Kick-off memo: bridge inspection robot

Our crews photograph cracks under road bridges from lifting platforms, and each day's work closes a lane. They need a camera robot that hangs on lines under the deck, moves about there and photographs the concrete above it.

Needs and limits:
- Five robots a year.
- Anchor points lie up to 25 m away, in any direction. Lines leave the robot at 15 to 50 degrees above level.
- The crew fixes only light hand clamps to the bridge. Nothing powered stays there.
- Travel at 0.15 m/s or more. Stay level within 2 degrees.
- Hold position if power fails.
- See all round, from the horizon to straight up.
- Mass up to 30 kg, for two people to carry, plus 2 kg of extra instruments.
- Pass upright through a 600 mm round walkway hatch. Height up to 1.1 m, for the van.
- One hour's work on a charge, a quarter of it moving. The crews' chargers are for 24 V batteries.
- Dripping water, road dust, air up to 40 °C.
- Steered from the ground without a cable. The operator must be able to stop it from there, and anyone beside it by a button. Panel controls use the 22 mm holes of IEC 60947-5-1.

Cost: no more than 25,000 euros a robot for bought parts and shop work.

We are a small sheet-metal and machining shop. There is no money for moulds or dies, and our deburring drum takes nothing over 300 mm.

The designer's answer:

**1. What the lines carry**

The worst steady case is the heaviest robot on the flattest lines. With eight lines sharing, each carries (30 + 2) × 9.81 / (8 × sin 15°) = 152 N. Lines never share evenly, so I rate each winch at 250 N and its structure at 500 N, held.

**2. Eight lines, with the winches on board**

Winches on the bridge would need power there, which the brief rules out. So the robot carries them, and only the line ends are clamped to the bridge.

Four lines would each carry 303 N at the same limit, and four lengths cannot set three positions and three tilts. Eight can. They also allow one winch design, made 40 times a year, which serves the cost aim.

**3. Two tiers on a mast, with the cage below**

The winches sit four to a tier, 320 mm apart. With 2 kg at the rim of the 400 mm base deck, the tiers need pull sideways against each other with only 2 × 9.81 × 0.2 / 0.32 = 12 N each. A single tier would have no such lever.

- The mast is a 48 × 3 mm tube of 6061-T6. One upper line at 500 N bends it with at most 500 × 0.275 = 138 N·m where it leaves the lower hub: 138,000 / 4,490 mm³ = 31 MPa.
- Batteries and most of the electronics are fixed to two 4 mm decks below, which keeps the weight low.
- The lower tier's bottom plate is also the top of the cage, so one plate does both jobs.

**4. Winches that follow their lines**

A fixed winch would need a swivelling pulley outside it. Instead each whole winch turns on an upright axis, pulled round by its line, with no motor. Each swings 50° either way, so four arms cover 400° and leave no blind direction.

At 500 N and 50° of rise, one swivel bearing carries about 383 × 128.5 / 72 + 321 / 2 = 0.84 kN. The 6900 bearing's static rating is about 1.3 kN.

**5. The drive of one winch**

| | Needed | Available |
|---|---|---|
| Torque at the spool | 152 N × 20.3 mm = 3.1 N·m | 0.18 × 17 × 78/41 × 0.88 = 5.1 N·m |
| Holding, full spool | 500 N | 0.4 × 17 × 78/41 / 0.0203 = 637 N |
| Line speed, nearly empty spool | 0.15 m/s | 148 rpm × π × 22.9 mm = 0.18 m/s |

The bought unit has a 24 V motor, a 17:1 gearbox, a spring-applied brake and an absolute encoder. In line with the spool, its 78 mm would stand out beside a 46 mm reel. Beside the spool it fills the room toward the swivel, and a spur pair of 78 and 41 teeth joins the two. The pinion is stainless steel; the gear is 7075, to be hard anodised.

**6. Thirty metres on a small spool**

Braided polyethylene line of 0.9 mm breaks at 1,500 N, six times the rated pull. Between a 22 mm core and a 41.5 mm wound diameter, 25 mm wide, lie π/4 × (41.5² − 22²) × 25 / 0.9² = 30,000 mm of it. The flanges are 45 mm.

- A self-reversing screw carries a ceramic eye across the reel, so that the line winds evenly.
- Counting spool turns would misread the length, because the wound diameter changes. The line therefore turns a 12 mm roller once in π × 12.9 = 40.5 mm. A tilt of 2° is an 11 mm difference between the tiers.
- A second roller runs on a load pin. The line wraps it by 84°, so 500 N puts 2 × sin 42° × 500 = 669 N on a pin rated at 1,000 N.

**7. The camera on top**

The camera looks up, so it sits above both tiers under a bought 120 mm dome. Two small steppers turn it. Pan has 0.045 × 68/20 = 0.15 N·m; to reach 90°/s in 0.1 s, a platform of about 0.5 kg at a radius of 40 mm needs 0.5 × 0.04² × 15.7 = 0.013 N·m. The block is hung near its balance point: each 10 mm off costs 0.011 N·m of the 0.045 available. A slip ring carries its lead.

**8. Power and stopping**

Two 24 V, 150 Wh packs each feed four winches through a 40 A fuse and a contactor. A branch draws 4 × 4.9 + 1.25 = 20.9 A rated and 33.3 A at the peak. A third 24 V pack, of 60 Wh, feeds the computer and radio through a 12 V converter on the control board; a 12 V pack would need a charger of its own. At its full 3 A the converter loses 36 × (1/0.95 − 1) = 1.9 W, which warms the control case by 1.9 / (0.028 m² × 5 W/m²K) = 14 K. The pack's seven cells, stacked three high, take 3 × 18.5 + 2 × 2 = 59.5 mm of its 60 mm.

Stop button, radio stop, the brake resistor's thermal cut-out and a watchdog can each open both contactors. Drive torque goes off and every brake closes.

The stop button sits on the power case's outer wall, which is 4.4 mm thick, and is pressed from the side. On the lid, a winch at the end of its swing would overhang it, 57 mm above it. On the wall, the lowest winches pass 280 − 192 = 88 mm above its upper edge and leave its front free. Its contacts fit over the contactors with 2 mm to spare.

**Making five a year**

- *Plates and decks:* laser-cut aluminium, drilled. The decks and the top cross are about 400 mm across, too big for the drum, so the mill breaks their edges. The 618 mm mast is deburred by hand.
- *Hubs, housings, posts, spools, rollers:* turned aluminium. Spools, spool gears and rollers are to be hard anodised. Gears are turned, then hobbed.
- *Yokes:* milled aluminium.
- *Gear covers, roller boxes, camera housing, two electronics cases:* printed in PA12. Even a 4,000 euro mould would add 100 euros to each of a year's 40 gear covers.
- *Driver cases, shelf, pack stops:* laser-cut and bent sheet.
- *Bought:* motors, load pins, level-wind screws, bearings, batteries, servo drives, computer, radio, dome and camera block.

**Leads**

Each winch has one screened 7 mm lead. Its 13 mm plug passes bare 16 mm holes; split grips go in afterwards. A loop between the grip on the winch and the one on the frame takes up the swing. The upper tier's leads and the camera's run inside the mast.

**Assembly and service**

1. Build the base deck with short posts, packs, resistor, stop receiver and radio.
2. Build the middle deck with mast, computer, logic pack and boards. Set it on the posts and add the long posts.
3. Slide the lower hub with its two plates down the mast and screw it on.
4. Slide in four winches and centre them from outside. Repeat for the upper tier.
5. Fit the camera head, draw in the winch leads, tie their grips and close the driver cases.
6. Test the stop circuit, then rig the robot just above the floor.

One winch comes out alone, by four screws and two centring rings once its lead is free. A line is renewed with only the reel's shell off.

**Check against the brief**

| Target | Verdict |
|---|---|
| Five a year | Met: no moulds or dies |
| Anchors at 25 m | Met: 30 m less ten turns that stay on, 29.3 m |
| Any direction, 15 to 50° | Met: 400° in all, up to 55° |
| Only clamps on the bridge | Met: nothing powered stays there. To be tested: whether the clamps stay light enough with their lowerers |
| 0.15 m/s | Met up to 250 N a line: 0.18 m/s at the slowest. To be worked out: where between the anchors fewer lines carry and need more |
| Level within 2° | To be tested: line stretch is not known, and must be measured on 25 m |
| Hold without power | Met: 637 N against 152 N, or 303 N if only four lines carry |
| All-round view | Met: pan 370°, tilt 0 to 90°; lines cross the view up to 50° |
| 30 kg, plus 2 kg | Met: estimated at 20 kg; adding up the pieces gives nearer 23 kg |
| 600 mm hatch, 1.1 m high | Met: 511 mm at the worst swing, 944 mm |
| One hour | Met on paper: 0.25 h × 41.7 A × 24 V = 250 of 300 Wh, if the brakes hold it during photographs; the third pack gives at most 36 / 0.95 = 38 of 60 Wh |
| 24 V chargers | Not shown: all three packs are 24 V, but lithium-ion, charged to 7 × 4.2 = 29.4 V; the crews must say whether their chargers suit that |
| Water, dust, 40 °C | To be tested: boards are to be varnished and bearings are sealed, but the driver cases have fan openings, and the power lid does not overhang the stop button's wall; if water gets in, they need cowls and an eave. The drives' temperature at 40 °C is still to be worked out |
| Steering and stopping | To be tested: radio range, and the reach of the stop button below a swung winch, which leaves 88 mm above it |
| 22 mm panel controls | Met: main switch and stop button sit in keyed 22.3 mm holes |
| 25,000 euros | Not costed; one winch design, printed covers and bought units serve it, but parts and shop hours must be priced before release |

Weak spots, all still open:
- Missed: a safe way down for a dead robot. The brakes have no hand release, so it must be brought down by its anchors. Undoing a loaded clamp could drop it, so before release each clamp needs a hand-worked friction lowerer that locks when let go, with spare cord, tried near the floor with 32 kg; this makes the clamps heavier. The lowerer's type and weight and the length of its cord have to be worked out.
- Lines that all leave straight along their arms hardly resist twist about the mast. The anchors must be set so that some pull each way, to a plan not yet drawn up.
- Lines cross the picture at camera angles up to their own rise, 50°. The crews must say whether that will do; if not, such views need a second photograph from elsewhere.
- The shelf's wall stands on the radio's outer side and may shade it. If the range falls short, the wall must move to the inner side.

The model does not yet have the clamps' friction lowerers and their spare cord, the hard anodising or the varnish.

design.py (build123d, millimetres) builds the pieces and their assembly, and ends with product, the parts list, where each made piece names the folder of its shop programs. Its other words: bodies: what moves as one, the first standing still; joins: how the copies of a body hold; joints: a tree, each at 0 in the pose drawn; stops: copies that meet at the end of a range; couples: gears, screws, belts and cables; cables: drawn only; order: each copy with the way it comes from, and how far; show: about six seconds of the product at work; stands: false if it is held, hung or bolted down; planet: wheels on a carrier; yearly: how many are made in a year; spec: the ratings, loads, sizes and flows of such a product; drives: what moves each axis; tools: tool points with their payload. Part 1 of 5:

FILE: design.py
"""Eight-wire bridge inspection robot: eight swivelling winches on a mast, a dome camera above, a cage of equipment below."""

import math
from functools import cache

from build123d import *


# ---------------------------------------------------------------- cage and mast
DECK_D, DECK_T = 400, 4
BASE_Z, MID_Z, CROSS_Z = 3.3, 114, 272  # undersides; the base deck stands on its screw heads
BASE_TOP, MID_TOP = BASE_Z + DECK_T, MID_Z + DECK_T
VENT_D = 22
VENT_RINGS = [(175, 24, 7.5), (142, 20, 9), (109, 16, 0), (76, 8, 0)]  # radius, holes, first angle
BASE_VENTS = (38, 6, 0)
POST_D, POST_R, POST_STUD, POST_THREAD, STUD_RELIEF = 12, 180, 15, 14, (4.6, 2.5)  # studs and threads M6
SHORT_POST, LONG_POST = MID_Z - BASE_TOP, CROSS_Z - MID_TOP
ARMS = (0, 90, 180, 270)
DIAGONALS = (45, 135, 225, 315)
MAST_D, MAST_WALL, MAST_BORE = 48, 3, 48.3  # the bores take a drawn tube at its largest
SLEEVE_D, SLEEVE_SEAT = 58, 28.7  # sleeves round the mast; radius at which their screw heads lie
FLANGE_D, FLANGE_T, FLANGE_H, FLANGE_BORE = 100, 6, 30, 40
FLANGE_ROWS, HUB_ROWS = (14, 24), (-16, 16)  # two rows of four M3 hold each sleeve on the mast
FLANGE_SCREWS = (40, 6, 0)  # radius, holes, first angle
CAMERA_Z = 748
MAST_Z = MID_TOP + FLANGE_T
MAST_L = CAMERA_Z - FLANGE_T - MAST_Z
PORT_Z, PORT_D, CAMERA_PORT_Z = 167, 22, 160  # where the leads leave the mast

# ---------------------------------------------------------------- forks and swivels
FORK_T, FORK_GAP = 6, 90
LOWER_Z, UPPER_Z = CROSS_Z + FORK_T + FORK_GAP / 2, 643
TIERS = (LOWER_Z, UPPER_Z)
FORK_ROOT, FORK_TIP, FORK_FILLET = 31, 23, 25  # half widths of an arm, radius between two arms
CROSS_TIP = 22
HUB_D, HUB_FLANGE, HUB_SCREW_R, HUB_DOWEL = 78, 8, 33, (4, 12)  # two dowels line up each plate with the hub
DOWEL_ANGLE, DOWEL_SLOT = 45, 5  # the first dowel places a plate, and the second clocks it in a slot that points at the first
WINCH_LEAD_D = 7  # three phases of 0.75 mm2 and eight screened signal cores
LEAD_HOLE_D, HUB_LEAD_Z, CROSS_LEAD = 16, -26, (52, 15)  # the motor's plug passes these holes before their split grips go in
GRIP_NECK, GRIP_FLANGE, GRIP_L, GRIP_MOUTH, GRIP_TIE = (10, 5), 1.5, 6, 12.6, (3.6, 1.1, 4)  # a tie draws the slit neck shut on the lead
LOOP_LENGTHS = (145, 128)  # the lower and upper leads' service loops between their grips' necks, with room to bend on 25 mm or more from stop to stop
# Each loop lies through these points, from its swivel's axis: along the arm, toward the reel's cap, up
SERVICE_LOOPS = [
    [(-8, 1.5, 2.5), (-16, -14.5, 6), (-32, -23.5, 6.5), (-51, -22, 3), (-65.5, -9, -7.5), (-67, 9, -24)],
    [(-7.5, 2, 4), (-28.5, -12.5, 12), (-51.5, -12.5, 11), (-66.5, -4, 1), (-71, 6.5, -13), (-67.5, 13.5, -27)],
    [(-9, -1.5, 0), (-14, -19, -1.5), (-29, -29.5, -4), (-49, -27.5, -7.5), (-64, -11, -12.5), (-66, 8, -24.5)],
    [(-7.5, 1.5, 3), (-16, -14.5, 6.5), (-32.5, -23, 7.5), (-51.5, -21, 4), (-65.5, -8, -7), (-67, 9.5, -24)],
    [(-7, 3.5, 2.5), (-12.5, -13.5, 2), (-23.5, -25.5, -6), (-36.5, -27.5, -17.5), (-49.5, -19, -26.5), (-63, -5.5, -27.5)],
    [(-5.5, 6, 4.5), (-21.5, -8.5, 10), (-35, -20.5, 3), (-44, -23.5, -10.5), (-53, -17, -21.5), (-64, -5.5, -26)],
    [(-8, 0, -2), (-9.5, -16, -8.5), (-18.5, -26, -18.5), (-32.5, -27.5, -27.5), (-48, -19.5, -31.5), (-62.5, -5.5, -28.5)],
    [(-7, 3.5, 2.5), (-12.5, -13.5, 2), (-23.5, -25.5, -6), (-36.5, -27.5, -17.5), (-49.5, -19, -26.5), (-63, -5.5, -27.5)],
]
SWIVEL_R, SWIVEL_RANGE = 116, 50  # the range, each way from the arm
SWIVEL_POSE = (26, 0, 43, -24, 24, 2, 42, -24)  # from the arm: lower right, rear, left, front, then the upper four
HAND = (1, -1, 1, -1)  # neighbouring winches are turned over, so that their motors face each other
HOUSING_D, HOUSING_H, HOUSING_PILOT, PILOT_H, HOUSING_SCREW_R = 44, 12, 24, 3, 16.5
RING_T, RING_BORE = 4, 20
SPIGOT_T, SWIVEL_PLAY = 1.5, 0.1  # a winch slides in between the plates with its housings on, and rings or spigots centre them from outside
BEARING = (10, 22, 6)  # 6900, sealed, at swivels and spools
BEARING_SEAT, BEARING_LIP, BEARING_SHOULDER = 21.99, 18, 13  # the swivels' seat is M7
STOP_PIN, STOP_SLOT, STOP_DEPTH = (5, 16), 6, 4.5  # bears 200 N on the reel
STOP_ARC = SWIVEL_RANGE - math.degrees((STOP_SLOT - STOP_PIN[0]) / 2 / HOUSING_SCREW_R)
YOKE_H, YOKE_W, YOKE_GAP = 64, 42, 40
YOKE_BACK, YOKE_SPINE, YOKE_STEP, YOKE_FRONT = -21, -13, 1, 16  # from the swivel axis
YOKE_WINDOW, YOKE_WINDOW_R, YOKE_SCREW, YOKE_EDGE = (32, 30), 7, (9, 26), 4
EDGING_T, EDGING_LIP, EDGING_GAP = 1, 1.5, 2  # the lead leans on a nylon strip round the window
PIN_GRIP = 11

# ---------------------------------------------------------------- winch: X outward, Z along the spool, origin in the spool's middle
ARM = 92  # from the swivel axis to the spool
MODULE, GEAR_TEETH, PINION_TEETH, GEAR_W, BACKLASH = 1, 78, 41, 7, 0.08
MOTOR_X = -MODULE * (GEAR_TEETH + PINION_TEETH) / 2
INNER, PLATE_T = 17, 6  # half the room between the plates
OUTER = INNER + PLATE_T
SPOOL_SEAT, SEAT_DEPTH, FLOAT = 22.02, 5, 0.2  # the outer rings slip in: the one at the gears is bonded, the other floats
RACE = INNER + SEAT_DEPTH - BEARING[2]  # inner faces of the spool's bearings
REEL_D, DRIVE_PLATE_D, PLATE_NECK, MOTOR_RING_D = 76, 83, 22, 52
TAIL_X, TAIL_HALF, TAIL_L = YOKE_STEP - ARM, YOKE_H / 2, 16
SHELL_R, SHELL_T, SHELL_GAP, SHELL_ARC, SHELL_SCREWS, SHELL_THREAD = REEL_D / 2 + 0.2, 1, 0.3, 134, (127, -127), 6  # the arc is each way from X
SHELL_NOTCH, DRAINS, DRAIN_D = (36, 16.5, 1), (75, -75), 5  # the notch in which the fairlead travels: width, reach past the middle, corner
PILLAR_D, PILLAR_SEAT, PILLAR_THREAD = 7, 1.5, 9
PILLARS = (33, 3, 36)  # radius, count, first angle
SPOOL_D, SPOOL_CORE, SPOOL_W, SPOOL_FLANGE = 45, 22, 25, 3
SPOOL_RIM, RIM_GAP = 2.5, 0.3  # each flange's rim runs closer to its plate than the line is thick
ANCHOR_AT, ANCHOR_D, KNOT_D, KNOT_SEAT = (-8, 0, 9.5), 1.5, 3.5, 2  # the line is tied through the core, its knot sunk in a pocket, under ten turns that stay on
LINE_D, WOUND_D, LINE_RISE, LINE_DRAWN = 0.9, 41.5, 15, 220  # 30 m of line, wound; it rises at 15 degrees
KEY_W, KEY_SINK, SPOOL_KEY, GEAR_KEY, GEAR_KEYS = 3, 1.8, 25, 10, (0, 180)  # DIN 6885; the flanks bear 113 MPa at the holding load
GEAR_Z = -OUTER - 1 - GEAR_W
GEAR_HUB_D, GEAR_HUB, GEAR_HOLES, GEAR_HOLE_D = 18, 2.5, (23, 6, 0), 19.5
PINION_BORE, PINION_HUB_D, PINION_HUB = 8, 12, 4.5  # for the gearbox's keyed 8 mm shaft
PINION_HOLES, PINION_HOLE_D = (12.5, 6, 30), 8
WASHER_D, WASHER_T = 14, 3
SHAFT_END = GEAR_Z - GEAR_HUB + 0.3
COVER_D, COVER_LOBE_D, COVER_H, COVER_WALL, COVER_FLOOR, COVER_SKIRT, COVER_WAIST = 86, 49, 13.5, 2, 2, 3, 18
HUB_PLUG = (25, 2.4)  # in the cover, over the spool shaft's end screw
HUB_PLUG_HOLE, HUB_PLUG_BARB = 22, (0.4, 0.8)
COVER_SCREWS = [(-40.5, 18), (-40.5, -18)]
CAP_H, CAP_WALL, CAP_ROOM, BOSS_D, BOSS_H, DISH_D, DISH_DEPTH = 8, 2, 6.3, 44, 21, 26, 2
CAP_LUG_D, CAP_LEAD, LEAD_SLEEVE = 8, (-31.5, -19), (7, 4, 4)  # the sensors' lead leaves by a notch in the rim
SENSOR_BOARD, SENSOR_TONGUE = (7, 25, -138, 66), (34, 12)  # radii and arc of the board, whose tongue lies over the length roller
SENSOR_SPACER, SENSOR_SCREW_R, SENSOR_SCREW_ANGLES = (5, 4), 14, (0, -72)  # it stands on the side plate, parts down
SENSOR_PLUG_R, SENSOR_MOUTH, SENSOR_OUT, BOARD_T = 16, 19, 218, 1.6  # two sockets face outward: to the drive at this angle, and to the load pin
COG_MODULE, COG_W, COG_BORE, COG_BACKLASH = 0.5, 5, 4, 0.05
SPOOL_COG, IDLER_TEETH, SCREW_COG = 19, 39, 21  # 17.68 turns of the spool to a double stroke lay each pass beside the one before
COG_Z = OUTER + 0.5
IDLER_R = COG_MODULE * (SPOOL_COG + IDLER_TEETH) / 2
WORM_R, WORM_ANGLE, WORM_D, WORM_LEAD = IDLER_R + COG_MODULE * (IDLER_TEETH + SCREW_COG) / 2, -39, 6, 3  # the level wind, beside the line's exit
IDLER_PIN_D, MAGNET = 3, (4, 2)  # the magnet's poles lie across its diameter
BUSH_D, BUSH_L, BUSH_FLANGE = 5.5, 6, (9.5, 0.75)
NUT_D, NUT_L = 9, 8
GUIDE_W, GUIDE_WALL, GUIDE_GAP, GUIDE_ELBOW = 8, 1.5, 0.6, (31, -19.5)
RAIL, RAIL_AT, RAIL_BUSH, RAIL_POCKET = (5, 46), (31, -59), (8, 16, 0.04), (9, 3.3)  # the guide's long bush runs into a pocket in each plate
STROKE = 4 * WORM_LEAD  # each way from the middle
ROLLER_D, AXLE_D, AXLE_L, NEEDLE = 12, 5, 45, (9, 9)  # three rollers run on two needle bearings HK 0509 each
ROLLER_SEAL_W, THRUST_WASHER, ROLLER_PLAY = 2, (11, 0.5), 0.2  # a lip seal in each end, and a washer beside it
LENGTH_R, LENGTH_ANGLE = 29, 105  # the line turns the first roller once in 40.5 mm, and its axle carries the encoder's magnet
LENGTH_BEARING, LENGTH_SEAT, LENGTH_LIP, LENGTH_HUB = (5, 16, 5), 16.02, 13, 7  # 625, sealed, in the plates
ROLLER_R, MEASURE_ANGLE, EXIT = 30.5, 62, (28.4, 6.6)  # the length roller before the load pin's roller and a pair after it fix its wrap
FAIRLEAD, FAIRLEAD_SLOT = (24, 5.5, 3), (20, 1.5)  # ceramic, in the line guide; the line may rise or fall by 55 degrees
FAIRLEAD_X = EXIT[0] + ROLLER_D / 2 + GUIDE_GAP + FAIRLEAD[2] / 2
BOX_IN, BOX_OUT, BOX_WALL, BOX_CHEEK, BOX_GAP = 23, 37.9, 1.2, 1.85, 0.15  # the roller box
BOX_BACK, BOX_GUARD, BOX_LIP = (122, 238), (160, 238), (18, 30)  # the arcs of the wall under the shell's ends, the guard round the spool and the lip at the exit
FLAG_ANGLE, FLAG_T = 78, 2  # its screw holds the load pin in the direction in which it measures
GEARBOX_D, GEARBOX_L, GEARBOX_PILOT, GEARBOX_RATIO = 42, 33, 25, 17  # 42 mm class, two stages
GEARBOX_SCREWS = (17.5, 4, 45)  # M4 on a 35 mm circle
MOTOR_L, BRAKE_L, ENCODER_L = 24, 11, 10
MOTOR_LEAD_Z = -INNER + GEARBOX_L + MOTOR_L + BRAKE_L + ENCODER_L / 2
LEAD_X, MOTOR_PLUG = -ARM - 1, (13, 20)  # the lead's way from its straight plug into the yoke
TONGUE = (13.5, 26, 8)  # on the side plate, for the lead's grip: reach, width, corner

# ---------------------------------------------------------------- camera: heights from its seat
BODY_FOOT_D, BODY_D, BODY_H, BODY_WALL, BODY_FLOOR, BODY_FILLET = 156, 184, 92, 2.5, 4, 18
SHOULDER_Z, COLLAR_D, COLLAR_Z = 97, 128, 125
BODY_SCREWS, SEAL_WASHER = (82, 4, 45), (6, 0.8)
DOME_D, DOME_WALL, DOME_Z, DOME_SEAT, DOME_FLANGE_D = 120, 2, 136, 104, 144
DOME_SCREWS = (68, 8, 22.5)
DOME_SEAL, SEAL_GROOVE = (124, 2.5), (3.3, 2)  # the O-ring is squeezed by a fifth
LIP_H, RIM_SEAL = 3, (2.5, 3)  # the foam on the housing's lip is squeezed by a third
PAN_HUB_D, PAN_FLANGE_D, PAN_FLANGE_T, PAN_HUB_Z, PAN_WAIST = 48, 92, 6, 50, (30, 26)
PAN_BEARING, SLIP_RING_D, SPINDLE_BORE, SPINDLE_HEAD = (20, 32, 7), 22, 8, (26, 2)  # two 6804
PAN_SPIGOT, SLIP_FLANGE, SLIP_SCREWS = 2, (38, 2), (15.5, 3, 30)
PAN_MODULE, TRACK_TEETH, WHEEL_TEETH, PAN_BACKLASH = 0.8, 68, 20, 0.05  # the pan wheel runs round the toothed track
TRACK_T, TRACK_SKIRT, TRACK_BORE, TRACK_SCREWS, HOME_MARK = 3, 2, 29, (20, 3, 0), (20, 6, 60)  # the mark is radius, hole, angle
TABLE_D, TABLE_T = 112, 4
TABLE_Z = PAN_HUB_Z + TRACK_T + 1
WHEEL_W, WHEEL_HUB, WHEEL_DROP = 5.5, (12, 5), 0.5
PAN_MOTOR_X = PAN_MODULE * (TRACK_TEETH + WHEEL_TEETH) / 2
STEPPER_D, STEPPER_L, STEPPER_EAR, STEPPER_PILOT, STEPPER_SHAFT = 36, 18, 22, 16, (5, 14.5)  # round NEMA 14
STEPPER_FLAT, INSERT = 2, (4, 4)
PIVOT_POST_Y, TILT_MOTOR_Y, UPRIGHT_T = -36, 33, 5
BLOCK, LENS_D, LENS_X = (30, 20, 36, 38), 30, 46  # behind and before the tilt axis, width, height
BLOCK_SCREWS = (-20, 8)
CRADLE_W, CRADLE_FLOOR, PIVOT_BEARING = 54, 3, (4, 9, 4)  # bearing 684
CRADLE_BOSS, CRADLE_SET_Y, PIVOT_BORE = 16, 22.5, 4.1
TILT_STOP, TILT_STOP_R, TILT_SENSOR_R = 4, 11.5, 27  # the stop is at the horizon; the sensor sees the cradle's edge pass at 35 degrees
SHROUD_WALL, SHROUD_SLOT, SHROUD_EAR = 1.4, 34, 62
CAMERA_BOARD, CAMERA_BOARD_X, CAMERA_BOARD_SCREWS, CAMERA_BOARD_POST = (30, 58), -30, [(0, 25), (0, -25)], 4
CAMERA_PLUGS = [(11, 0), (11, -12), (-11, 14), (11, -21), (11, 14), (-11, 0)]  # slip ring, pan and tilt steppers, their home sensors, camera block
VIDEO_SLACK, VIDEO_LOOP = 76, [(-34, -4, 108), (-42, -18, 105), (-47, -19, 92), (-46, -4, 82)]  # the block's lead hangs in a loop, of which it needs 69 mm at the horizon
HOME_SENSOR = (8, 10, 8)
PAN_POSE, TILT_POSE, PAN_RANGE = -75, 45, 185
PAN_RATIO = -TRACK_TEETH / WHEEL_TEETH

# ---------------------------------------------------------------- equipment: X along a side of the cage, Y outward
SHEET_T, BEND_R = 1.5, 1.5
DRIVER_SIDES, DRIVER_Y = (225, 45), 111
DRIVER_L, DRIVER_W, DRIVER_H = 168, 68, 70
TRAY_W, TRAY_H, TRAY_CORNER, TRAY_SCREWS = 64, 68, 2, [(62, 11), (-62, 11)]
HOOD_NOTCH, NOTCH_R = (56, 64), 4
HOOD_TAB, HOOD_TAB_X, TAB_SLOT = (8, 3.5), 48, (8.6, 4)  # two tabs of the inner wall stand in the deck
FAN, FAN_T, FAN_Z, FAN_HOLE, FAN_SCREWS = 50, 10, 31, 44, [(20, 20), (-20, -20)]
LOUVRES, LOUVRE = (-18, -9, 0, 9, 18), (4, 36)
TIE_X, TIE_W, TIE_T, TIE_SLOT = 30, 4.8, 1.2, (8, 4)
STANDOFF_H = 8
DRIVER_BOARD, DRIVER_BOARD_SCREWS = (154, 58), [(x, y) for x in (-72, 72) for y in (-24, 24)] + [(0, 6.5)]
CHANNELS, SERVO_Y, WINCH_PLUG_Y = (-52, -24, 24, 52), -10, 21
DRIVER_POWER, DRIVER_SIGNAL, DRIVER_FAN = (0, -3), (0, 19), (-72, 0)
SERVO, WINCH_PLUG, POWER_PLUG = (26, 34, 12), (21.6, 7.4, 17), (15.6, 8.2, 24)  # drive, Micro-Fit, XT60
XH_PLUG = {ways: (5.8, 2.5 * ways + 2.4, 10) for ways in (2, 4, 5, 7)}  # sockets with different jobs on one board differ in ways or family
PH_PLUG, VH_PLUG, LOGIC_PLUG = (4.5, 9.9, 8), (8.5, 7.9, 16), (5.2, 10.2, 16)  # JST PH and VH, XT30
BOARD_HOLE, POWER_PINS, LOGIC_PINS, VH_PINS = 3.2, (7.2, 4.5), (5, 2.7), (3.96, 1.7, 0.55)  # XT60, XT30 and VH: pitch, hole, offset
CASE_WALL, CASE_FLOOR, CASE_BOSS, CASE_POST, CASE_CORNER, LID_T = 2.4, 3, 4, 7, 4, 3
EAVES, CASE_DRAIN, ENTRY_H, ENTRY_T = 2, 6, 10, 5  # the lids overhang, except at the stop button's wall, the floors drain, and slit foam closes the leads' notch
POWER_LEAD_D, HIGH_LEVEL = 4.5, 60  # each pole is a silicone wire of 12 AWG; the level is over the middle deck
SIGNAL_LEAD_D, SENSOR_LEAD_D = 4, 2.1
CONTROL_SIDE, CONTROL_AT, CONTROL_CASE = 315, (22, 106), (96, 66, 66)
CONTROL_SCREWS, CONTROL_DRAINS, CONTROL_NOTCH = [(40, 15), (-40, -15)], [(-22, 3), (20, -5)], 62
CONTROL_BOARD, CONTROL_BOARD_SCREWS = (74, 58), [(x, y) for x in (-33, 33) for y in (-25, 25)]
CONTROL_PLUGS = [(x, -17) for x in (-22.5, -13.5, -4.5, 4.5, 13.5, 22.5)]  # computer, second driver, attitude sensor, power board, first driver, logic pack
POWER_SIDE, POWER_AT, POWER_CASE = 135, (0, 134), (150, 84, 80)
POWER_SCREWS, POWER_DRAINS, POWER_NOTCH = [(62, -12), (-62, -12)], [(44, 1), (-44, 1)], 112
TIE_TAB, TIE_TAB_X = (30, 7, 3), 37  # the heavy leads are tied to two tabs on the power case
POWER_BOARD, POWER_BOARD_SCREWS = (130, 76), [(x, y) for x in (-61, 0, 61) for y in (-34, 34)]
BRANCHES = (1, -1)  # each pack has its own fuse, contactor and driver board, on one side of the power board
PACK_INPUTS, DRIVER_OUTPUTS = ([(s * x, -25) for s in BRANCHES] for x in (46, 28))
POWER_LINK, POWER_RESISTOR, POWER_PANEL = (-10, -24), (10, -27), (0, -20)  # to the control board, to the resistor, and to the main switch and stop button
POWER_RECEIVER, POWER_CUT_OUT, STOP_LEAD_D = (-19.5, -33.5), (19.5, -33.5), 3  # two more contacts of the stop circuit
STOP_ENTRY_X = 17  # where their leads cross the sill
RELAY, RELAYS, RELAY_PINS, RELAY_PIN_D = (26.5, 26.5, 25), [(s * 32, 4) for s in BRANCHES], [(0, 9), (0, -9)], 4
FUSES, FUSE_PITCH, FUSE_BODY, FUSE_STRIP = [(s * 55, 4) for s in BRANCHES], 30, (12, 16, 8), (10, 41, 0.8)  # bolt-down MIDI fuses, ISO 8820-5 SF 30
FUSE_TERMINAL, FUSE_THREAD = (10, 10, 7), 6.5
MAIN_SWITCH_AT, STOP_AT = (30, 16), (-30, 59)  # on the power lid, and on the case's outer wall, clear of the winches
PANEL_D, PANEL_HOLE, PANEL_KEY, PANEL_NECK = 22, 22.3, (3.2, 24.1), 18  # the keyed hole of IEC 60947-5-1
CONTACT_BLOCK, PANEL_DEPTH = (30, 40, 31), 43
COMPUTER, COMPUTER_AT, COMPUTER_SCREWS = (54, 58, 76), (-57, 117), [(-5, 5), (-5, -22)]
PACK, STRAP_W, STRAP_T = (120, 94, 62), 16, 1.5
PACK_SOCKET_X, PACK_PLUG = 46, (15.6, 8.2, 22, 8)  # the plug's sizes, and how deep it goes in
STRAP_XS = [VENT_RINGS[-1][0] * math.cos(math.radians(45)), VENT_RINGS[-2][0] * math.cos(math.radians(22.5))]  # two straps a pack, through the deck's holes
STOP_T, STOP_BEND_R, PACK_STOP, STOP_SCREWS = 2, 2, (17, 96, 20), [(10.5, 42), (10.5, -42)]  # an angle at the outer end of each pack
PACK_GAP, PACK_PAD = 2, (3, 80, 50)  # foam between the packs presses them against the angles
EAR_T = 2
LOGIC_SIDE, LOGIC_Y, LOGIC_PACK, LOGIC_EAR, LOGIC_SPACER = 285, 112, (98, 56, 60), 56, (9, 4)
LOGIC_CONVERTER, LOGIC_CONVERTER_AT = (26, 20, 10), (0, 14)  # on the control board, behind its plugs
RESISTOR_SIDE, RESISTOR_Y, RESISTOR, RESISTOR_EAR = 315, 153, (66, 28, 24), 40
CUT_OUT, CUT_OUT_FLANGE, CUT_OUT_SCREWS, CUT_OUT_THREAD = (16, 12), (7, 1), [(12, 0), (-12, 0)], 6  # the thermal cut-out on the resistor
RECEIVER_SIDE, RECEIVER, AERIAL, AERIAL_AT = 135, (66, 44, 26), (8, 45), (20, 12)  # the radio stop's receiver, opposite the resistor and fixed like it
RADIO, RADIO_AT, RADIO_SCREWS = (40, 40, 76), (207, 42), (18, 58)
SHELF_T, SHELF_W, SHELF_X, SHELF_H, SHELF_SCREWS = 4, 46, 140, 74, [(150, 51), (181, 48)]
ATTITUDE, ATTITUDE_Y, ATTITUDE_EAR = (24, 26, 14), -64, 17
LOOP_D, LOOP_HOLE_D, LOOP_ANGLE, LOOP_TOP, MAST_TIES = 3.5, 9, -58, 519, (470, 439)  # the attitude sensor's lead, whose round 7 mm plug passes the holes
TAG_CLIP, TAG_Z, TAG_EYE = (15, 26), 62, (16, 5)  # on the left post: diameter and length, underside, reach and hole of its eye

# ---------------------------------------------------------------- holes for screws
PITCH = {2.5: 0.45, 3: 0.5, 4: 0.7, 5: 0.8, 6: 1}
CLEAR = {2.5: 2.9, 3: 3.4, 4: 4.5, 5: 5.5, 6: 6.6}
SINK = {d: 2.24 * d for d in PITCH}  # ISO 10642
BUTTON = {2.5: (4.7, 1.4), 3: (5.7, 1.65), 4: (7.6, 2.2), 5: (9.5, 2.75), 6: (10.5, 3.3)}  # ISO 7380
LOCK_NUT = {3: (5.5, 4), 5: (8, 6.2)}  # ISO 10511
PILOT_D = 2.3  # for 2.9 tapping screws
RUN_OUT = 4  # pitches of drilled hole beyond a blind thread
DRILL_POINT = 0.3  # diameters, at 118 degrees
EDGE, LEAD_IN = 0.3, 0.5
PRESS, DOWEL_PRESS, PLASTIC_PRESS, SLIP, GLUE_GAP = 0.03, 0.02, 0.08, 0.03, 0.3
SEAT_FIT = 0.01  # on a shaft that turns in its bearings (m5), off a pin that only swings (g6)

UP = (Align.CENTER, Align.CENTER, Align.MIN)
CUT = Mode.SUBTRACT
OVER = Rot(180, 0, 0)


# ================================================================ features
def polar(r, angle):
    return (r * math.cos(math.radians(angle)), r * math.sin(math.radians(angle)))


def circle_of(r, count, first):
    return [polar(r, first + 360 * k / count) for k in range(count)]


def shifted(points, x=0, y=0):
    return [(px + x, py + y) for px, py in points]


def side(angle, x=0, y=0, z=0):
    """A place on a side of the cage: Y points outward at that angle."""
    return Rot(0, 0, angle - 90) * Pos(x, y, z)


def in_plan(place, points):
    return [tuple((place * Pos(*p)).position)[:2] for p in points]


def radial(angle, r, z):
    """A place on a round wall, with Z pointing outward."""
    return Rot(0, 0, angle) * Pos(r, 0, z) * Rot(0, 90, 0)


def rod(d, z0, z1, mode=Mode.ADD):
    with Locations((0, 0, z0)):
        Cylinder(d / 2, z1 - z0, align=UP, mode=mode)


def bore(d, z0, z1):
    rod(d, z0, z1, CUT)


def block(x, y, z, mode=Mode.ADD):
    """A box between three pairs of faces; a single number is a width about the middle."""
    spans = [v if isinstance(v, tuple) else (-v / 2, v / 2) for v in (x, y, z)]
    with Locations(tuple(sum(s) / 2 for s in spans)):
        Box(*(b - a for a, b in spans), mode=mode)


def tapped(d, depth, run_out=RUN_OUT):
    """A blind thread down from the current place, with the tap drill's run-out."""
    bore(d, -depth, 0)
    bore(d - PITCH[d], -depth - run_out * PITCH[d], -depth)


def countersunk(d, depth, above=0):
    """A clearance hole down from the current place, with the seat of an ISO 10642 head, whose cone may run on above it."""
    bore(CLEAR[d], -depth, 0)
    with Locations((0, 0, (CLEAR[d] - SINK[d]) / 2)):
        Cone(CLEAR[d] / 2, SINK[d] / 2 + above, (SINK[d] - CLEAR[d]) / 2 + above, align=UP, mode=CUT)


def lead_in(d, z, size=LEAD_IN):
    """A chamfer at the upper mouth of a bore."""
    with Locations((0, 0, z - size)):
        Cone(d / 2, d / 2 + size, size, align=UP, mode=CUT)


def contour(*corners):
    """A turned outline from corners (diameter, z) or (diameter, z, chamfer), as (radius, z) points."""
    spots, points = [Vector(c[0] / 2, c[1]) for c in corners], []
    for k, corner in enumerate(corners):
        neighbours = (spots[k - 1], spots[(k + 1) % len(spots)]) if len(corner) > 2 else ()
        points += [spots[k] + (n - spots[k]).normalized() * corner[2] for n in neighbours] or [spots[k]]
    return [(p.X, p.Y) for p in points]


def half_section(points):
    with BuildSketch(Plane.XZ) as section:
        with BuildLine():
            Polyline(*points, close=True)
        make_face()
    return section.sketch


def notches(sketch):
    """The corners of a sketch at which two edges meet at an angle."""
    def way(edge, v):
        return edge.tangent_at(0 if (edge @ 0 - Vector(v)).length < 1e-4 else 1)
    meeting = {v: [e for e in sketch.edges() if any((Vector(v) - Vector(w)).length < 1e-4 for w in e.vertices())] for v in sketch.vertices()}
    return [v for v, edges in meeting.items() if len(edges) == 2 and way(edges[0], v).cross(way(edges[1], v)).length > 0.01]


def spur(module, teeth, backlash):
    """Involute teeth of 20 degrees, the first on +X."""
    pitch, pressure = module * teeth / 2, math.radians(20)
    base, root, tip = pitch * math.cos(pressure), pitch - 1.25 * module, pitch + module
    involute = lambda r: math.tan(math.acos(min(base / r, 1))) - math.acos(min(base / r, 1))
    half = lambda r: math.degrees((math.pi * module / 2 - backlash) / (2 * pitch) + involute(pitch) - involute(r))
    foot, edges = base if base > root + 0.1 else root, []
    for k in range(teeth):
        middle = 360 * k / teeth
        rise, fall = ([polar(r, middle + s * half(r)) for r in (foot, pitch, tip)] for s in (-1, 1))
        floor = [polar(root, middle + half(root)), polar(root, middle + 360 / teeth - half(root))]
        gap = [fall[0], *floor * (foot > root), polar(foot, middle + 360 / teeth - half(foot))]
        edges += [Edge.make_three_point_arc(*rise), Edge.make_line(rise[2], fall[2]), Edge.make_three_point_arc(*fall[::-1]), *map(Edge.make_line, gap, gap[1:])]
    return Face(Wire(edges))


def keyway_to(d):
    return d / 2 + KEY_W - KEY_SINK + 0.2


# ================================================================ cage and mast
def driver_frame(angle):
    return side(angle, 0, DRIVER_Y, MID_TOP)


DRIVERS = [driver_frame(a) for a in DRIVER_SIDES]
CONTROL = side(CONTROL_SIDE, *CONTROL_AT, MID_TOP)
POWER = side(POWER_SIDE, *POWER_AT, MID_TOP)
COMPUTER_PLACE = side(CONTROL_SIDE, *COMPUTER_AT, MID_TOP)
LOGIC = side(LOGIC_SIDE, 0, LOGIC_Y, MID_Z - LOGIC_SPACER[1]) * Rot(0, 180, 0)
RESISTOR_PLACE = side(RESISTOR_SIDE, 0, RESISTOR_Y, BASE_TOP)
RECEIVER_PLACE = side(RECEIVER_SIDE, 0, RESISTOR_Y, BASE_TOP)
EAR_SCREWS = [(RESISTOR_EAR, 0), (-RESISTOR_EAR, 0)]
LOGIC_SCREWS = [(LOGIC_EAR, 0), (-LOGIC_EAR, 0)]
CONTROL_RELIEF, TRAY_RELIEF = (in_plan(over.inverse() * LOGIC, [screw]) for over, screw in zip((CONTROL, DRIVERS[0]), LOGIC_SCREWS))  # room for those screws' tips
POSTS = [polar(POST_R, a) for a in ARMS]
PACK_STOPS = [Rot(0, 0, a) * Pos(PACK[0] + PACK_GAP / 2, 0, BASE_TOP) for a in (0, 180)]
BASE_THREADS = in_plan(RESISTOR_PLACE, EAR_SCREWS) + in_plan(RECEIVER_PLACE, EAR_SCREWS) + SHELF_SCREWS + [p for stop in PACK_STOPS for p in in_plan(stop, STOP_SCREWS)]
MID_THREADS = ([p for d in DRIVERS for p in in_plan(d, TRAY_SCREWS)] + in_plan(CONTROL, CONTROL_SCREWS) + in_plan(POWER, POWER_SCREWS)
               + in_plan(LOGIC, LOGIC_SCREWS))
HUB_SCREWS = [polar(HUB_SCREW_R, a) for a in ARMS]
HUB_DOWELS = circle_of(HUB_SCREW_R, 2, DOWEL_ANGLE)
SWIVELS = [polar(SWIVEL_R, a) for a in ARMS]
HOUSING_SCREWS = [(0, HOUSING_SCREW_R), (0, -HOUSING_SCREW_R)]
FORK_SCREWS = [p for a in ARMS for p in in_plan(Rot(0, 0, a) * Pos(SWIVEL_R, 0), HOUSING_SCREWS)]
CROSS_LEADS = [p for a, hand in zip(ARMS, HAND) for p in in_plan(Rot(0, 0, a), [(CROSS_LEAD[0], hand * CROSS_LEAD[1])])]
ATTITUDE_SCREWS = [(ATTITUDE_EAR, ATTITUDE_Y), (-ATTITUDE_EAR, ATTITUDE_Y)]
LOOP_HOLE = polar(HUB_D / 2 + 7, LOOP_ANGLE - 6)


def deck_outline(rings):
    with BuildSketch() as deck:
        Circle(DECK_D / 2)
        with Locations(*[p for ring in rings for p in circle_of(*ring)]):
            Circle(VENT_D / 2, mode=CUT)
        with Locations(*POSTS):
            Circle(CLEAR[6] / 2, mode=CUT)
    return deck.sketch


@cache
def make_base_deck():
    with BuildPart() as deck:
        extrude(deck_outline([*VENT_RINGS, BASE_VENTS]), DECK_T)
        with Locations(*BASE_THREADS):
            bore(4, 0, DECK_T)
    return deck.part


@cache
def make_middle_deck():
    with BuildPart() as deck:
        extrude(deck_outline(VENT_RINGS), DECK_T)
        bore(FLANGE_BORE, 0, DECK_T)
        with BuildSketch():
            for angle in DRIVER_SIDES:
                with Locations(*[side(angle, x, DRIVER_Y + s * (DRIVER_W + TIE_SLOT[1]) / 2) for x in (-TIE_X, TIE_X) for s in (-1, 1)]):
                    RectangleRounded(*TIE_SLOT, 1)
                with Locations(*[side(angle, x, DRIVER_Y - (DRIVER_W - SHEET_T) / 2) for x in (-HOOD_TAB_X, HOOD_TAB_X)]):
                    RectangleRounded(*TAB_SLOT, 1)
        extrude(amount=DECK_T, mode=CUT)
        with Locations(*in_plan(COMPUTER_PLACE, COMPUTER_SCREWS)):
            bore(CLEAR[4], 0, DECK_T)
        with Locations(*MID_THREADS):
            bore(4, 0, DECK_T)
        with Locations(*circle_of(*FLANGE_SCREWS)):
            bore(CLEAR[5], 0, DECK_T)
    return deck.part


def dowel_slot():
    with BuildSketch() as slot:
        with Locations(HUB_DOWELS[1]):
            SlotOverall(DOWEL_SLOT, HUB_DOWEL[0] + SLIP, rotation=DOWEL_ANGLE)
    return slot.sketch


def star_outline(reach, tip):
    """Four tapering arms with round tips, with the holes for mast, hub and swivel housings."""
    span = math.hypot(reach - FORK_ROOT, FORK_ROOT)
    touch = polar(tip, 180 - math.degrees(math.acos(tip / span) + math.atan2(FORK_ROOT, reach - FORK_ROOT)))
    with BuildSketch() as star:
        with BuildLine():
            for angle in ARMS:
                root, right, end, left, next_root = in_plan(Rot(0, 0, angle), [
                    (FORK_ROOT, -FORK_ROOT), (reach + touch[0], -touch[1]), (reach + tip, 0), (reach + touch[0], touch[1]), (FORK_ROOT, FORK_ROOT)])
                Line(root, right)
                ThreePointArc(right, end, left)
                Line(left, next_root)
        make_face()
        fillet(star.vertices().sort_by_distance((0, 0, 0))[:4], FORK_FILLET)
        Circle(MAST_D / 2 + 0.5, mode=CUT)
        add(dowel_slot(), mode=CUT)
        for points, d in ((HUB_SCREWS, CLEAR[5]), (HUB_DOWELS[:1], HUB_DOWEL[0] + SLIP), (SWIVELS, HOUSING_PILOT), (FORK_SCREWS, CLEAR[4]), ([LOOP_HOLE], LOOP_HOLE_D)):
            with Locations(*points):
                Circle(d / 2, mode=CUT)
    return star.sketch


@cache
def make_top_cross():
    with BuildPart() as cross:
        extrude(star_outline(POST_R, CROSS_TIP), FORK_T)
        with Locations(*CROSS_LEADS):
            bore(LEAD_HOLE_D, 0, FORK_T)
        with Locations(*[(x, y, FORK_T) for x, y in POSTS]):
            countersunk(6, FORK_T)
    return cross.part


@cache
def make_fork_plate():
    with BuildPart() as plate:
        extrude(star_outline(SWIVEL_R, FORK_TIP), FORK_T)
        with Locations(*ATTITUDE_SCREWS):
            bore(3, 0, FORK_T)
    return plate.part


SHORT_POST_SECTION = contour((0, 0), (POST_D, 0, EDGE), (POST_D, SHORT_POST, EDGE), (0, SHORT_POST))
LONG_POST_SECTION = contour((0, -POST_STUD), (6, -POST_STUD, 0.7), (6, -STUD_RELIEF[1]), (STUD_RELIEF[0], -STUD_RELIEF[1]), (STUD_RELIEF[0], 0),
                            (POST_D, 0, EDGE), (POST_D, LONG_POST, EDGE), (0, LONG_POST))


@cache
def make_short_post():
    with BuildPart() as post:
        revolve(half_section(SHORT_POST_SECTION), Axis.Z)
        with Locations(OVER, Pos(0, 0, SHORT_POST)):
            tapped(6, POST_THREAD)
    return post.part


@cache
def make_long_post():
    with BuildPart() as post:
        revolve(half_section(LONG_POST_SECTION), Axis.Z)
        with Locations((0, 0, LONG_POST)):
            tapped(6, POST_THREAD)
    return post.part


SLEEVE_HEIGHTS = [MID_TOP + z for z in FLANGE_ROWS] + [tier + z for tier in TIERS for z in HUB_ROWS] + [CAMERA_Z - z for z in FLANGE_ROWS]
MAST_THREADS = [(a, z - MAST_Z) for z in SLEEVE_HEIGHTS for a in DIAGONALS]
MAST_PORTS = ([(a, UPPER_Z + HUB_LEAD_Z - MAST_Z, LEAD_HOLE_D) for a in ARMS] + [(a, PORT_Z - MAST_Z, PORT_D) for a in DRIVER_SIDES]
              + [(CONTROL_SIDE, CAMERA_PORT_Z - MAST_Z, LEAD_HOLE_D)])  # angle, height, diameter


@cache
def make_mast():
    with BuildPart() as mast:
        rod(MAST_D, 0, MAST_L)
        bore(MAST_D - 2 * MAST_WALL, 0, MAST_L)
        with Locations(*[radial(a, MAST_D / 2, z) for a, z in MAST_THREADS]):
            bore(3, -2 * MAST_WALL, 0)
        for angle, z, d in MAST_PORTS:
            with Locations(radial(angle, MAST_D / 2, z)):
                bore(d, -MAST_D / 4, 0)
    return mast.part


FLANGE_SECTION = contour((FLANGE_BORE, 0, LEAD_IN), (FLANGE_D, 0, LEAD_IN), (FLANGE_D, FLANGE_T, LEAD_IN), (SLEEVE_D, FLANGE_T), (SLEEVE_D, FLANGE_H, 1),
                         (MAST_BORE, FLANGE_H, LEAD_IN), (MAST_BORE, FLANGE_T), (FLANGE_BORE, FLANGE_T))
HUB_END, HUB_WAIST = FORK_GAP / 2, FORK_GAP / 2 - HUB_FLANGE
HUB_SECTION = contour((MAST_BORE, -HUB_END, LEAD_IN), (HUB_D, -HUB_END, LEAD_IN), (HUB_D, -HUB_WAIST), (SLEEVE_D, -HUB_WAIST),
                      (SLEEVE_D, HUB_WAIST), (HUB_D, HUB_WAIST), (HUB_D, HUB_END, LEAD_IN), (MAST_BORE, HUB_END, LEAD_IN))


def sleeve_screws(rows):
    with Locations(*[radial(a, SLEEVE_SEAT, z) for z in rows for a in DIAGONALS]):
        countersunk(3, 8, 1)


@cache
def make_mast_flange():
    with BuildPart() as flange:
        revolve(half_section(FLANGE_SECTION), Axis.Z)
        with Locations(*circle_of(*FLANGE_SCREWS)):
            bore(CLEAR[5], 0, FLANGE_T)
        sleeve_screws(FLANGE_ROWS)
    return flange.part


@cache
def make_tier_hub():
    with BuildPart() as hub:
        revolve(half_section(HUB_SECTION), Axis.Z)
        with Locations(*HUB_SCREWS):
            bore(5, -HUB_END, HUB_END)
        with Locations(*HUB_DOWELS):
            bore(HUB_DOWEL[0] - DOWEL_PRESS, -HUB_END, HUB_END)
        sleeve_screws(HUB_ROWS)
        with Locations(*[radial(a, SLEEVE_D / 2, HUB_LEAD_Z) for a in ARMS]):
            bore(LEAD_HOLE_D, -10, 0)
    return hub.part


# ================================================================ swivel
HOUSING_SECTION = contour((HOUSING_PILOT, 0, LEAD_IN), (HOUSING_D, 0, EDGE), (HOUSING_D, HOUSING_H, LEAD_IN), (BEARING_SEAT, HOUSING_H, EDGE), (BEARING_SEAT, HOUSING_H - BEARING[2]),
                          (BEARING_LIP, HOUSING_H - BEARING[2]), (BEARING_LIP, PILOT_H + EDGE), (HOUSING_PILOT, PILOT_H + EDGE))
PIN_COLLAR = FORK_GAP / 2 - HOUSING_H - YOKE_H / 2 - SWIVEL_PLAY
PIN_SECTION = contour((0, -PIN_GRIP), (BEARING[0] + PRESS, -PIN_GRIP, LEAD_IN), (BEARING[0] + PRESS, 0), (BEARING_SHOULDER, 0), (BEARING_SHOULDER, PIN_COLLAR),
                      (BEARING[0] - SEAT_FIT, PIN_COLLAR), (BEARING[0] - SEAT_FIT, PIN_COLLAR + BEARING[2] + 1, LEAD_IN), (0, PIN_COLLAR + BEARING[2] + 1))
STOP_PIN_TOP = FORK_GAP / 2 - HOUSING_H + STOP_DEPTH - 1
STOP_PIN_HOLE = 12


@cache
def make_swivel_housing():
    with BuildPart() as housing:
        revolve(half_section(HOUSING_SECTION), Axis.Z)
        with Locations(*HOUSING_SCREWS):
            bore(4, 0, HOUSING_H)
        with BuildSketch(Plane.XY.offset(HOUSING_H)):
            SlotArc(Edge.make_three_point_arc(*(polar(HOUSING_SCREW_R, 180 + a) for a in (-STOP_ARC, 0, STOP_ARC))), STOP_SLOT)
        extrude(amount=-STOP_DEPTH, mode=CUT)
    return housing.part


def ring_section(flange):
    pilot = HOUSING_PILOT - 0.04
    return contour((RING_BORE, -flange), (HOUSING_D, -flange, EDGE), (HOUSING_D, 0), (pilot, 0), (pilot, FORK_T + PILOT_H, LEAD_IN), (RING_BORE, FORK_T + PILOT_H))


def centring_ring(flange):
    """Its flange lies on the plate at z = 0, and its pilot reaches through the plate into the housing."""
    with BuildPart() as ring:
        revolve(half_section(ring_section(flange)), Axis.Z)
        with Locations(*HOUSING_SCREWS):
            bore(CLEAR[4], -flange, 0)
    return ring.part


@cache
def make_swivel_ring():
    return centring_ring(RING_T)


@cache
def make_swivel_spigot():
    return centring_ring(SPIGOT_T)


@cache
def make_swivel_pin():
    with BuildPart() as pin:
        revolve(half_section(PIN_SECTION), Axis.Z)
    return pin.part


YOKE_THREAD = 8
YOKE_THREADS = [turn * Pos(YOKE_SCREW[0], s * YOKE_SCREW[1], INNER) for turn in (Rot(), OVER) for s in (-1, 1)]


@cache
def make_yoke():
    """Y is the swivel axis."""
    with BuildPart() as yoke:
        block((YOKE_BACK, YOKE_STEP), YOKE_H, YOKE_W)
        block((YOKE_STEP, YOKE_FRONT), YOKE_H, 2 * INNER)
        chamfer(yoke.edges().filter_by(Axis.Y).group_by(Axis.X)[0], YOKE_EDGE)
        block((YOKE_SPINE, YOKE_FRONT), YOKE_GAP, YOKE_W, CUT)
        with BuildSketch(Plane.YZ):
            RectangleRounded(*YOKE_WINDOW, YOKE_WINDOW_R)
        extrude(amount=YOKE_BACK, mode=CUT)
        with Locations(Rot(-90, 0, 0)):
            bore(BEARING[0], -YOKE_H / 2, YOKE_H / 2)
            with Locations((-HOUSING_SCREW_R, 0)):
                bore(STOP_PIN[0] - DOWEL_PRESS, YOKE_H / 2 - STOP_PIN_HOLE, YOKE_H / 2)
        with Locations(*YOKE_THREADS):
            tapped(5, YOKE_THREAD)
    return yoke.part


# ================================================================ winch
PLATE_SCREWS = [(YOKE_SCREW[0] - ARM, s * YOKE_SCREW[1]) for s in (-1, 1)]
MOTOR_SCREWS = shifted(circle_of(*GEARBOX_SCREWS), MOTOR_X)
WORM_AT, IDLER_AT = polar(WORM_R, WORM_ANGLE), polar(IDLER_R, WORM_ANGLE)
MOTOR_HOLE = GEARBOX_D + 1
ROLLERS = [polar(LENGTH_R, LENGTH_ANGLE), polar(ROLLER_R, MEASURE_ANGLE), EXIT, (EXIT[0], -EXIT[1])]  # in the order in which the line meets them
LENGTH_AT, LOAD_PIN_AT, *AXLES = ROLLERS
FLAG_SCREW, GUIDE_RAIL = polar(ROLLER_R, FLAG_ANGLE), polar(*RAIL_AT)
SENSOR = Pos(0, 0, OUTER + SENSOR_SPACER[1] + BOARD_T) * Rot(0, 0, LENGTH_ANGLE) * OVER
SENSOR_SCREWS = [polar(SENSOR_SCREW_R, a) for a in SENSOR_SCREW_ANGLES]
SENSOR_POSTS = in_plan(SENSOR, SENSOR_SCREWS)
SHELL_THREADS = [radial(a, REEL_D / 2, PLATE_T / 2) for a in SHELL_SCREWS]


def plate_outline(d):
    """A round cheek, and a tail that passes the motor and ends on the yoke."""
    neck_x = -math.sqrt((d / 2) ** 2 - PLATE_NECK ** 2)
    upper = [(TAIL_X, TAIL_HALF), (TAIL_X + TAIL_L, TAIL_HALF), (MOTOR_X + 10, MOTOR_RING_D / 2), (neck_x, PLATE_NECK)]
    with BuildSketch() as plate:
        with BuildLine():
            Polyline(*upper[::-1], *[(x, -y) for x, y in upper])
            ThreePointArc((neck_x, -PLATE_NECK), (d / 2, 0), (neck_x, PLATE_NECK))
        make_face()
        corners = plate.vertices().group_by(Axis.X)
        fillet(corners[1] + corners[2] + corners[3], 8)
        fillet(plate.vertices().group_by(Axis.X)[0], 2)
        with Locations(*PLATE_SCREWS):
            Circle(CLEAR[5] / 2, mode=CUT)
    return plate.sketch

def side_outline():
    """The side plate has a tongue, whose hole passes the lead's plug."""
    with BuildSketch() as plate:
        add(plate_outline(REEL_D))
        with Locations((TAIL_X, 0)):
            RectangleRounded(2 * TONGUE[0], *TONGUE[1:])
        with Locations((LEAD_X, 0)):
            Circle(LEAD_HOLE_D / 2, mode=CUT)
        with Locations((MOTOR_X, 0)):
            Circle(MOTOR_HOLE / 2, mode=CUT)
    return plate.sketch


@cache
def make_drive_plate():
    """The gears lie under z = 0."""
    with BuildPart() as plate:
        extrude(plate_outline(DRIVE_PLATE_D), PLATE_T)
        bore(BEARING_LIP, 0, PLATE_T)
        bore(SPOOL_SEAT, PLATE_T - SEAT_DEPTH, PLATE_T)
        lead_in(SPOOL_SEAT, PLATE_T)
        with Locations((MOTOR_X, 0)):
            bore(GEARBOX_PILOT, 0, PLATE_T)
            lead_in(GEARBOX_PILOT, PLATE_T)
        with Locations(*[Pos(*p) * OVER for p in MOTOR_SCREWS]):
            countersunk(4, PLATE_T)
        with Locations(*circle_of(*PILLARS)):
            bore(PILLAR_D, PLATE_T - PILLAR_SEAT, PLATE_T)
            with Locations(OVER):
                countersunk(3, PLATE_T)
        with Locations(WORM_AT):
            bore(BUSH_D, 0, PLATE_T)
        with Locations(LENGTH_AT):
            bore(LENGTH_LIP, 0, PLATE_T)
            bore(LENGTH_SEAT, PLATE_T - SEAT_DEPTH, PLATE_T)
            lead_in(LENGTH_SEAT, PLATE_T, EDGE)
        with Locations(GUIDE_RAIL):
            bore(RAIL_POCKET[0], PLATE_T - RAIL_POCKET[1], PLATE_T)
        for points, d in (([LOAD_PIN_AT], AXLE_D + SLIP), ([*AXLES, GUIDE_RAIL], AXLE_D - DOWEL_PRESS)):
            with Locations(*points):
                bore(d, 0, PLATE_T)
        with Locations(*COVER_SCREWS):
            bore(3, 0, PLATE_T)
    return plate.part


@cache
def make_side_plate():
    """The spool lies under z = 0."""
    with BuildPart() as plate:
        extrude(side_outline(), PLATE_T)
        bore(BEARING_LIP, 0, PLATE_T)
        bore(SPOOL_SEAT, 0, SEAT_DEPTH + FLOAT)
        with Locations(OVER):
            lead_in(SPOOL_SEAT, 0)
        with Locations(*circle_of(*PILLARS)):
            bore(CLEAR[3], 0, PLATE_T)
            bore(PILLAR_D, 0, PILLAR_SEAT)
        with Locations(LENGTH_AT):
            bore(LENGTH_LIP, 0, PLATE_T)
            bore(LENGTH_SEAT, 0, SEAT_DEPTH + FLOAT)
            with Locations(OVER):
                lead_in(LENGTH_SEAT, 0, EDGE)
        with Locations(GUIDE_RAIL):
            bore(RAIL_POCKET[0], 0, RAIL_POCKET[1])
        for points, d in (([WORM_AT], BUSH_D), ([LOAD_PIN_AT, *AXLES, GUIDE_RAIL], AXLE_D + SLIP), ([IDLER_AT], IDLER_PIN_D), ([FLAG_SCREW], 3), (SENSOR_POSTS, 2.5)):
            with Locations(*points):
                bore(d, 0, PLATE_T)
        with Locations(*SHELL_THREADS):
            tapped(3, SHELL_THREAD)
    return plate.part


@cache
def make_reel_shell():
    """Wraps the side plate's rim and laps the roller box's back, which leaves only the line's exit and two drains; it slides off past the fairlead when the line is renewed."""
    with BuildPart() as shell:
        with BuildSketch(Plane.XZ.rotated((0, 0, -SHELL_ARC))):
            with Locations((SHELL_R, -INNER + SHELL_GAP)):
                Rectangle(SHELL_T, INNER + OUTER - SHELL_GAP, align=(Align.MIN, Align.MIN))
        revolve(axis=Axis.Z, revolution_arc=2 * SHELL_ARC)
        with BuildSketch(Plane.YZ):
            with Locations((0, -INNER)):
                RectangleRounded(SHELL_NOTCH[0], 2 * (INNER + SHELL_NOTCH[1]), SHELL_NOTCH[2])
        extrude(amount=REEL_D, mode=CUT)
        for angles, z, d in ((SHELL_SCREWS, INNER + PLATE_T / 2, CLEAR[3]), (DRAINS, 0, DRAIN_D)):
            with Locations(*[radial(a, SHELL_R, z) for a in angles]):
                bore(d, -SHELL_T, 2 * SHELL_T)
    return shell.part


PILLAR_END = INNER + PILLAR_SEAT
PILLAR_SECTION = contour((0, -PILLAR_END), (PILLAR_D - 0.05, -PILLAR_END, EDGE), (PILLAR_D - 0.05, PILLAR_END, EDGE), (0, PILLAR_END))
BOX_END = INNER - BOX_GAP
BOX_ROOM = BOX_END - BOX_CHEEK
ROLLER_END, ROLLER_BORE = BOX_ROOM - THRUST_WASHER[1] - ROLLER_PLAY, NEEDLE[0] - PRESS
ROLLER_SECTION = contour((ROLLER_BORE, -ROLLER_END, EDGE), (ROLLER_D, -ROLLER_END, EDGE), (ROLLER_D, ROLLER_END, EDGE), (ROLLER_BORE, ROLLER_END, EDGE))
LENGTH_BORE, LENGTH_END = AXLE_D + SLIP, BOX_ROOM - 2 * ROLLER_PLAY
LENGTH_SECTION = contour((LENGTH_BORE, -INNER), (LENGTH_HUB, -INNER), (LENGTH_HUB, -LENGTH_END), (ROLLER_D, -LENGTH_END, EDGE),
                         (ROLLER_D, LENGTH_END, EDGE), (LENGTH_HUB, LENGTH_END), (LENGTH_HUB, INNER), (LENGTH_BORE, INNER))
SPOOL_END, RIM_END, SPOOL_DISH = SPOOL_W / 2 + SPOOL_FLANGE, INNER - RIM_GAP, SPOOL_D - 2 * SPOOL_RIM
SPOOL_SECTION = contour((BEARING[0], -RIM_END), (SPOOL_D, -RIM_END, EDGE), (SPOOL_D, -SPOOL_W / 2, EDGE), (SPOOL_CORE, -SPOOL_W / 2),
                        (SPOOL_CORE, SPOOL_W / 2), (SPOOL_D, SPOOL_W / 2, EDGE), (SPOOL_D, RIM_END, EDGE), (BEARING[0], RIM_END))
ANCHOR = Pos(*ANCHOR_AT) * Rot(90, 0, 0)
COLLAR = RACE + BEARING[2]
SHAFT_TIP = COG_Z + COG_W - 1
SHAFT_SECTION = contour((0, SHAFT_END), (BEARING[0] + SEAT_FIT, SHAFT_END, EDGE), (BEARING[0] + SEAT_FIT, COLLAR), (BEARING_SHOULDER, COLLAR), (BEARING_SHOULDER, OUTER),
                        (COG_BORE + 2, OUTER), (COG_BORE + 2, COG_Z), (COG_BORE + PRESS, COG_Z), (COG_BORE + PRESS, SHAFT_TIP, EDGE), (0, SHAFT_TIP))
GEAR_KEY_Z = SHAFT_END + GEAR_KEY / 2
END_THREAD = 8
GEAR_D, PINION_D = MODULE * (GEAR_TEETH + 2), MODULE * (PINION_TEETH + 2)
GEAR_BACK = -COLLAR - GEAR_Z
GEAR_SECTION = contour((BEARING[0], -GEAR_HUB, EDGE), (GEAR_HUB_D, -GEAR_HUB, EDGE), (GEAR_HUB_D, 0), (GEAR_D, 0), (GEAR_D, GEAR_W),
                       (BEARING_SHOULDER + 2, GEAR_W), (BEARING_SHOULDER + 2, GEAR_BACK, LEAD_IN), (BEARING[0], GEAR_BACK, EDGE))
PINION_RECESS = 1
PINION_SECTION = contour((PINION_BORE, PINION_RECESS), (WASHER_D + 1, PINION_RECESS), (WASHER_D + 1, 0), (PINION_D, 0), (PINION_D, GEAR_W),
                         (PINION_HUB_D + 2, GEAR_W), (PINION_HUB_D + 2, GEAR_W + PINION_HUB, LEAD_IN), (PINION_BORE, GEAR_W + PINION_HUB, EDGE))
WASHER_SECTION = contour((CLEAR[3], 0), (WASHER_D, 0, EDGE), (WASHER_D, WASHER_T, LEAD_IN), (SINK[3], WASHER_T), (CLEAR[3], WASHER_T - (SINK[3] - CLEAR[3]) / 2))
IDLER_PIN_TOP = COG_Z + COG_W + 0.2 - OUTER
IDLER_PIN_SECTION = contour((0, -PLATE_T + 1), (IDLER_PIN_D + PRESS, -PLATE_T + 1, EDGE), (IDLER_PIN_D + PRESS, 0), (COG_BORE - 0.06, 0), (COG_BORE - 0.06, IDLER_PIN_TOP - 1),
                            (COG_BORE + 2, IDLER_PIN_TOP - 1), (COG_BORE + 2, IDLER_PIN_TOP, EDGE), (0, IDLER_PIN_TOP))
IDLER_W, IDLER_Z = IDLER_PIN_TOP - 1.5, OUTER + 0.3
CAP_SECTION = contour((0, 0), (REEL_D, 0), (REEL_D, CAP_H, 1.5), (BOSS_D, CAP_H), (BOSS_D, BOSS_H, 2), (DISH_D, BOSS_H, 1), (DISH_D, BOSS_H - DISH_DEPTH), (0, BOSS_H - DISH_DEPTH))


@cache
def make_reel_pillar():
    with BuildPart() as pillar:
        revolve(half_section(PILLAR_SECTION), Axis.Z)
        with Locations(Pos(0, 0, PILLAR_END), OVER * Pos(0, 0, PILLAR_END)):
            tapped(3, PILLAR_THREAD)
    return pillar.part


@cache
def make_line_roller():
    with BuildPart() as roller:
        revolve(half_section(ROLLER_SECTION), Axis.Z)
    return roller.part


@cache
def make_length_roller():
    with BuildPart() as roller:
        revolve(half_section(LENGTH_SECTION), Axis.Z)
        with Locations(Rot(), OVER):
            lead_in(LENGTH_BORE, INNER, EDGE)
    return roller.part


@cache
def make_spool():
    with BuildPart() as spool:
        revolve(half_section(SPOOL_SECTION), Axis.Z)
        with Locations(Rot(), OVER):
            bore(SPOOL_DISH, SPOOL_END, RIM_END)
            rod(BEARING_SHOULDER, SPOOL_END, RACE)
            bore(BEARING[0], 0, RACE)
        block((0, keyway_to(BEARING[0])), KEY_W, 2 * RACE, CUT)
        with Locations(ANCHOR):
            bore(ANCHOR_D, -SPOOL_CORE / 2, KNOT_SEAT)
            bore(KNOT_D, KNOT_SEAT, SPOOL_CORE / 2)
            with Locations((0, 0, KNOT_SEAT - DRILL_POINT * KNOT_D)):
                Cone(0, KNOT_D / 2, DRILL_POINT * KNOT_D, align=UP, mode=CUT)
    return spool.part
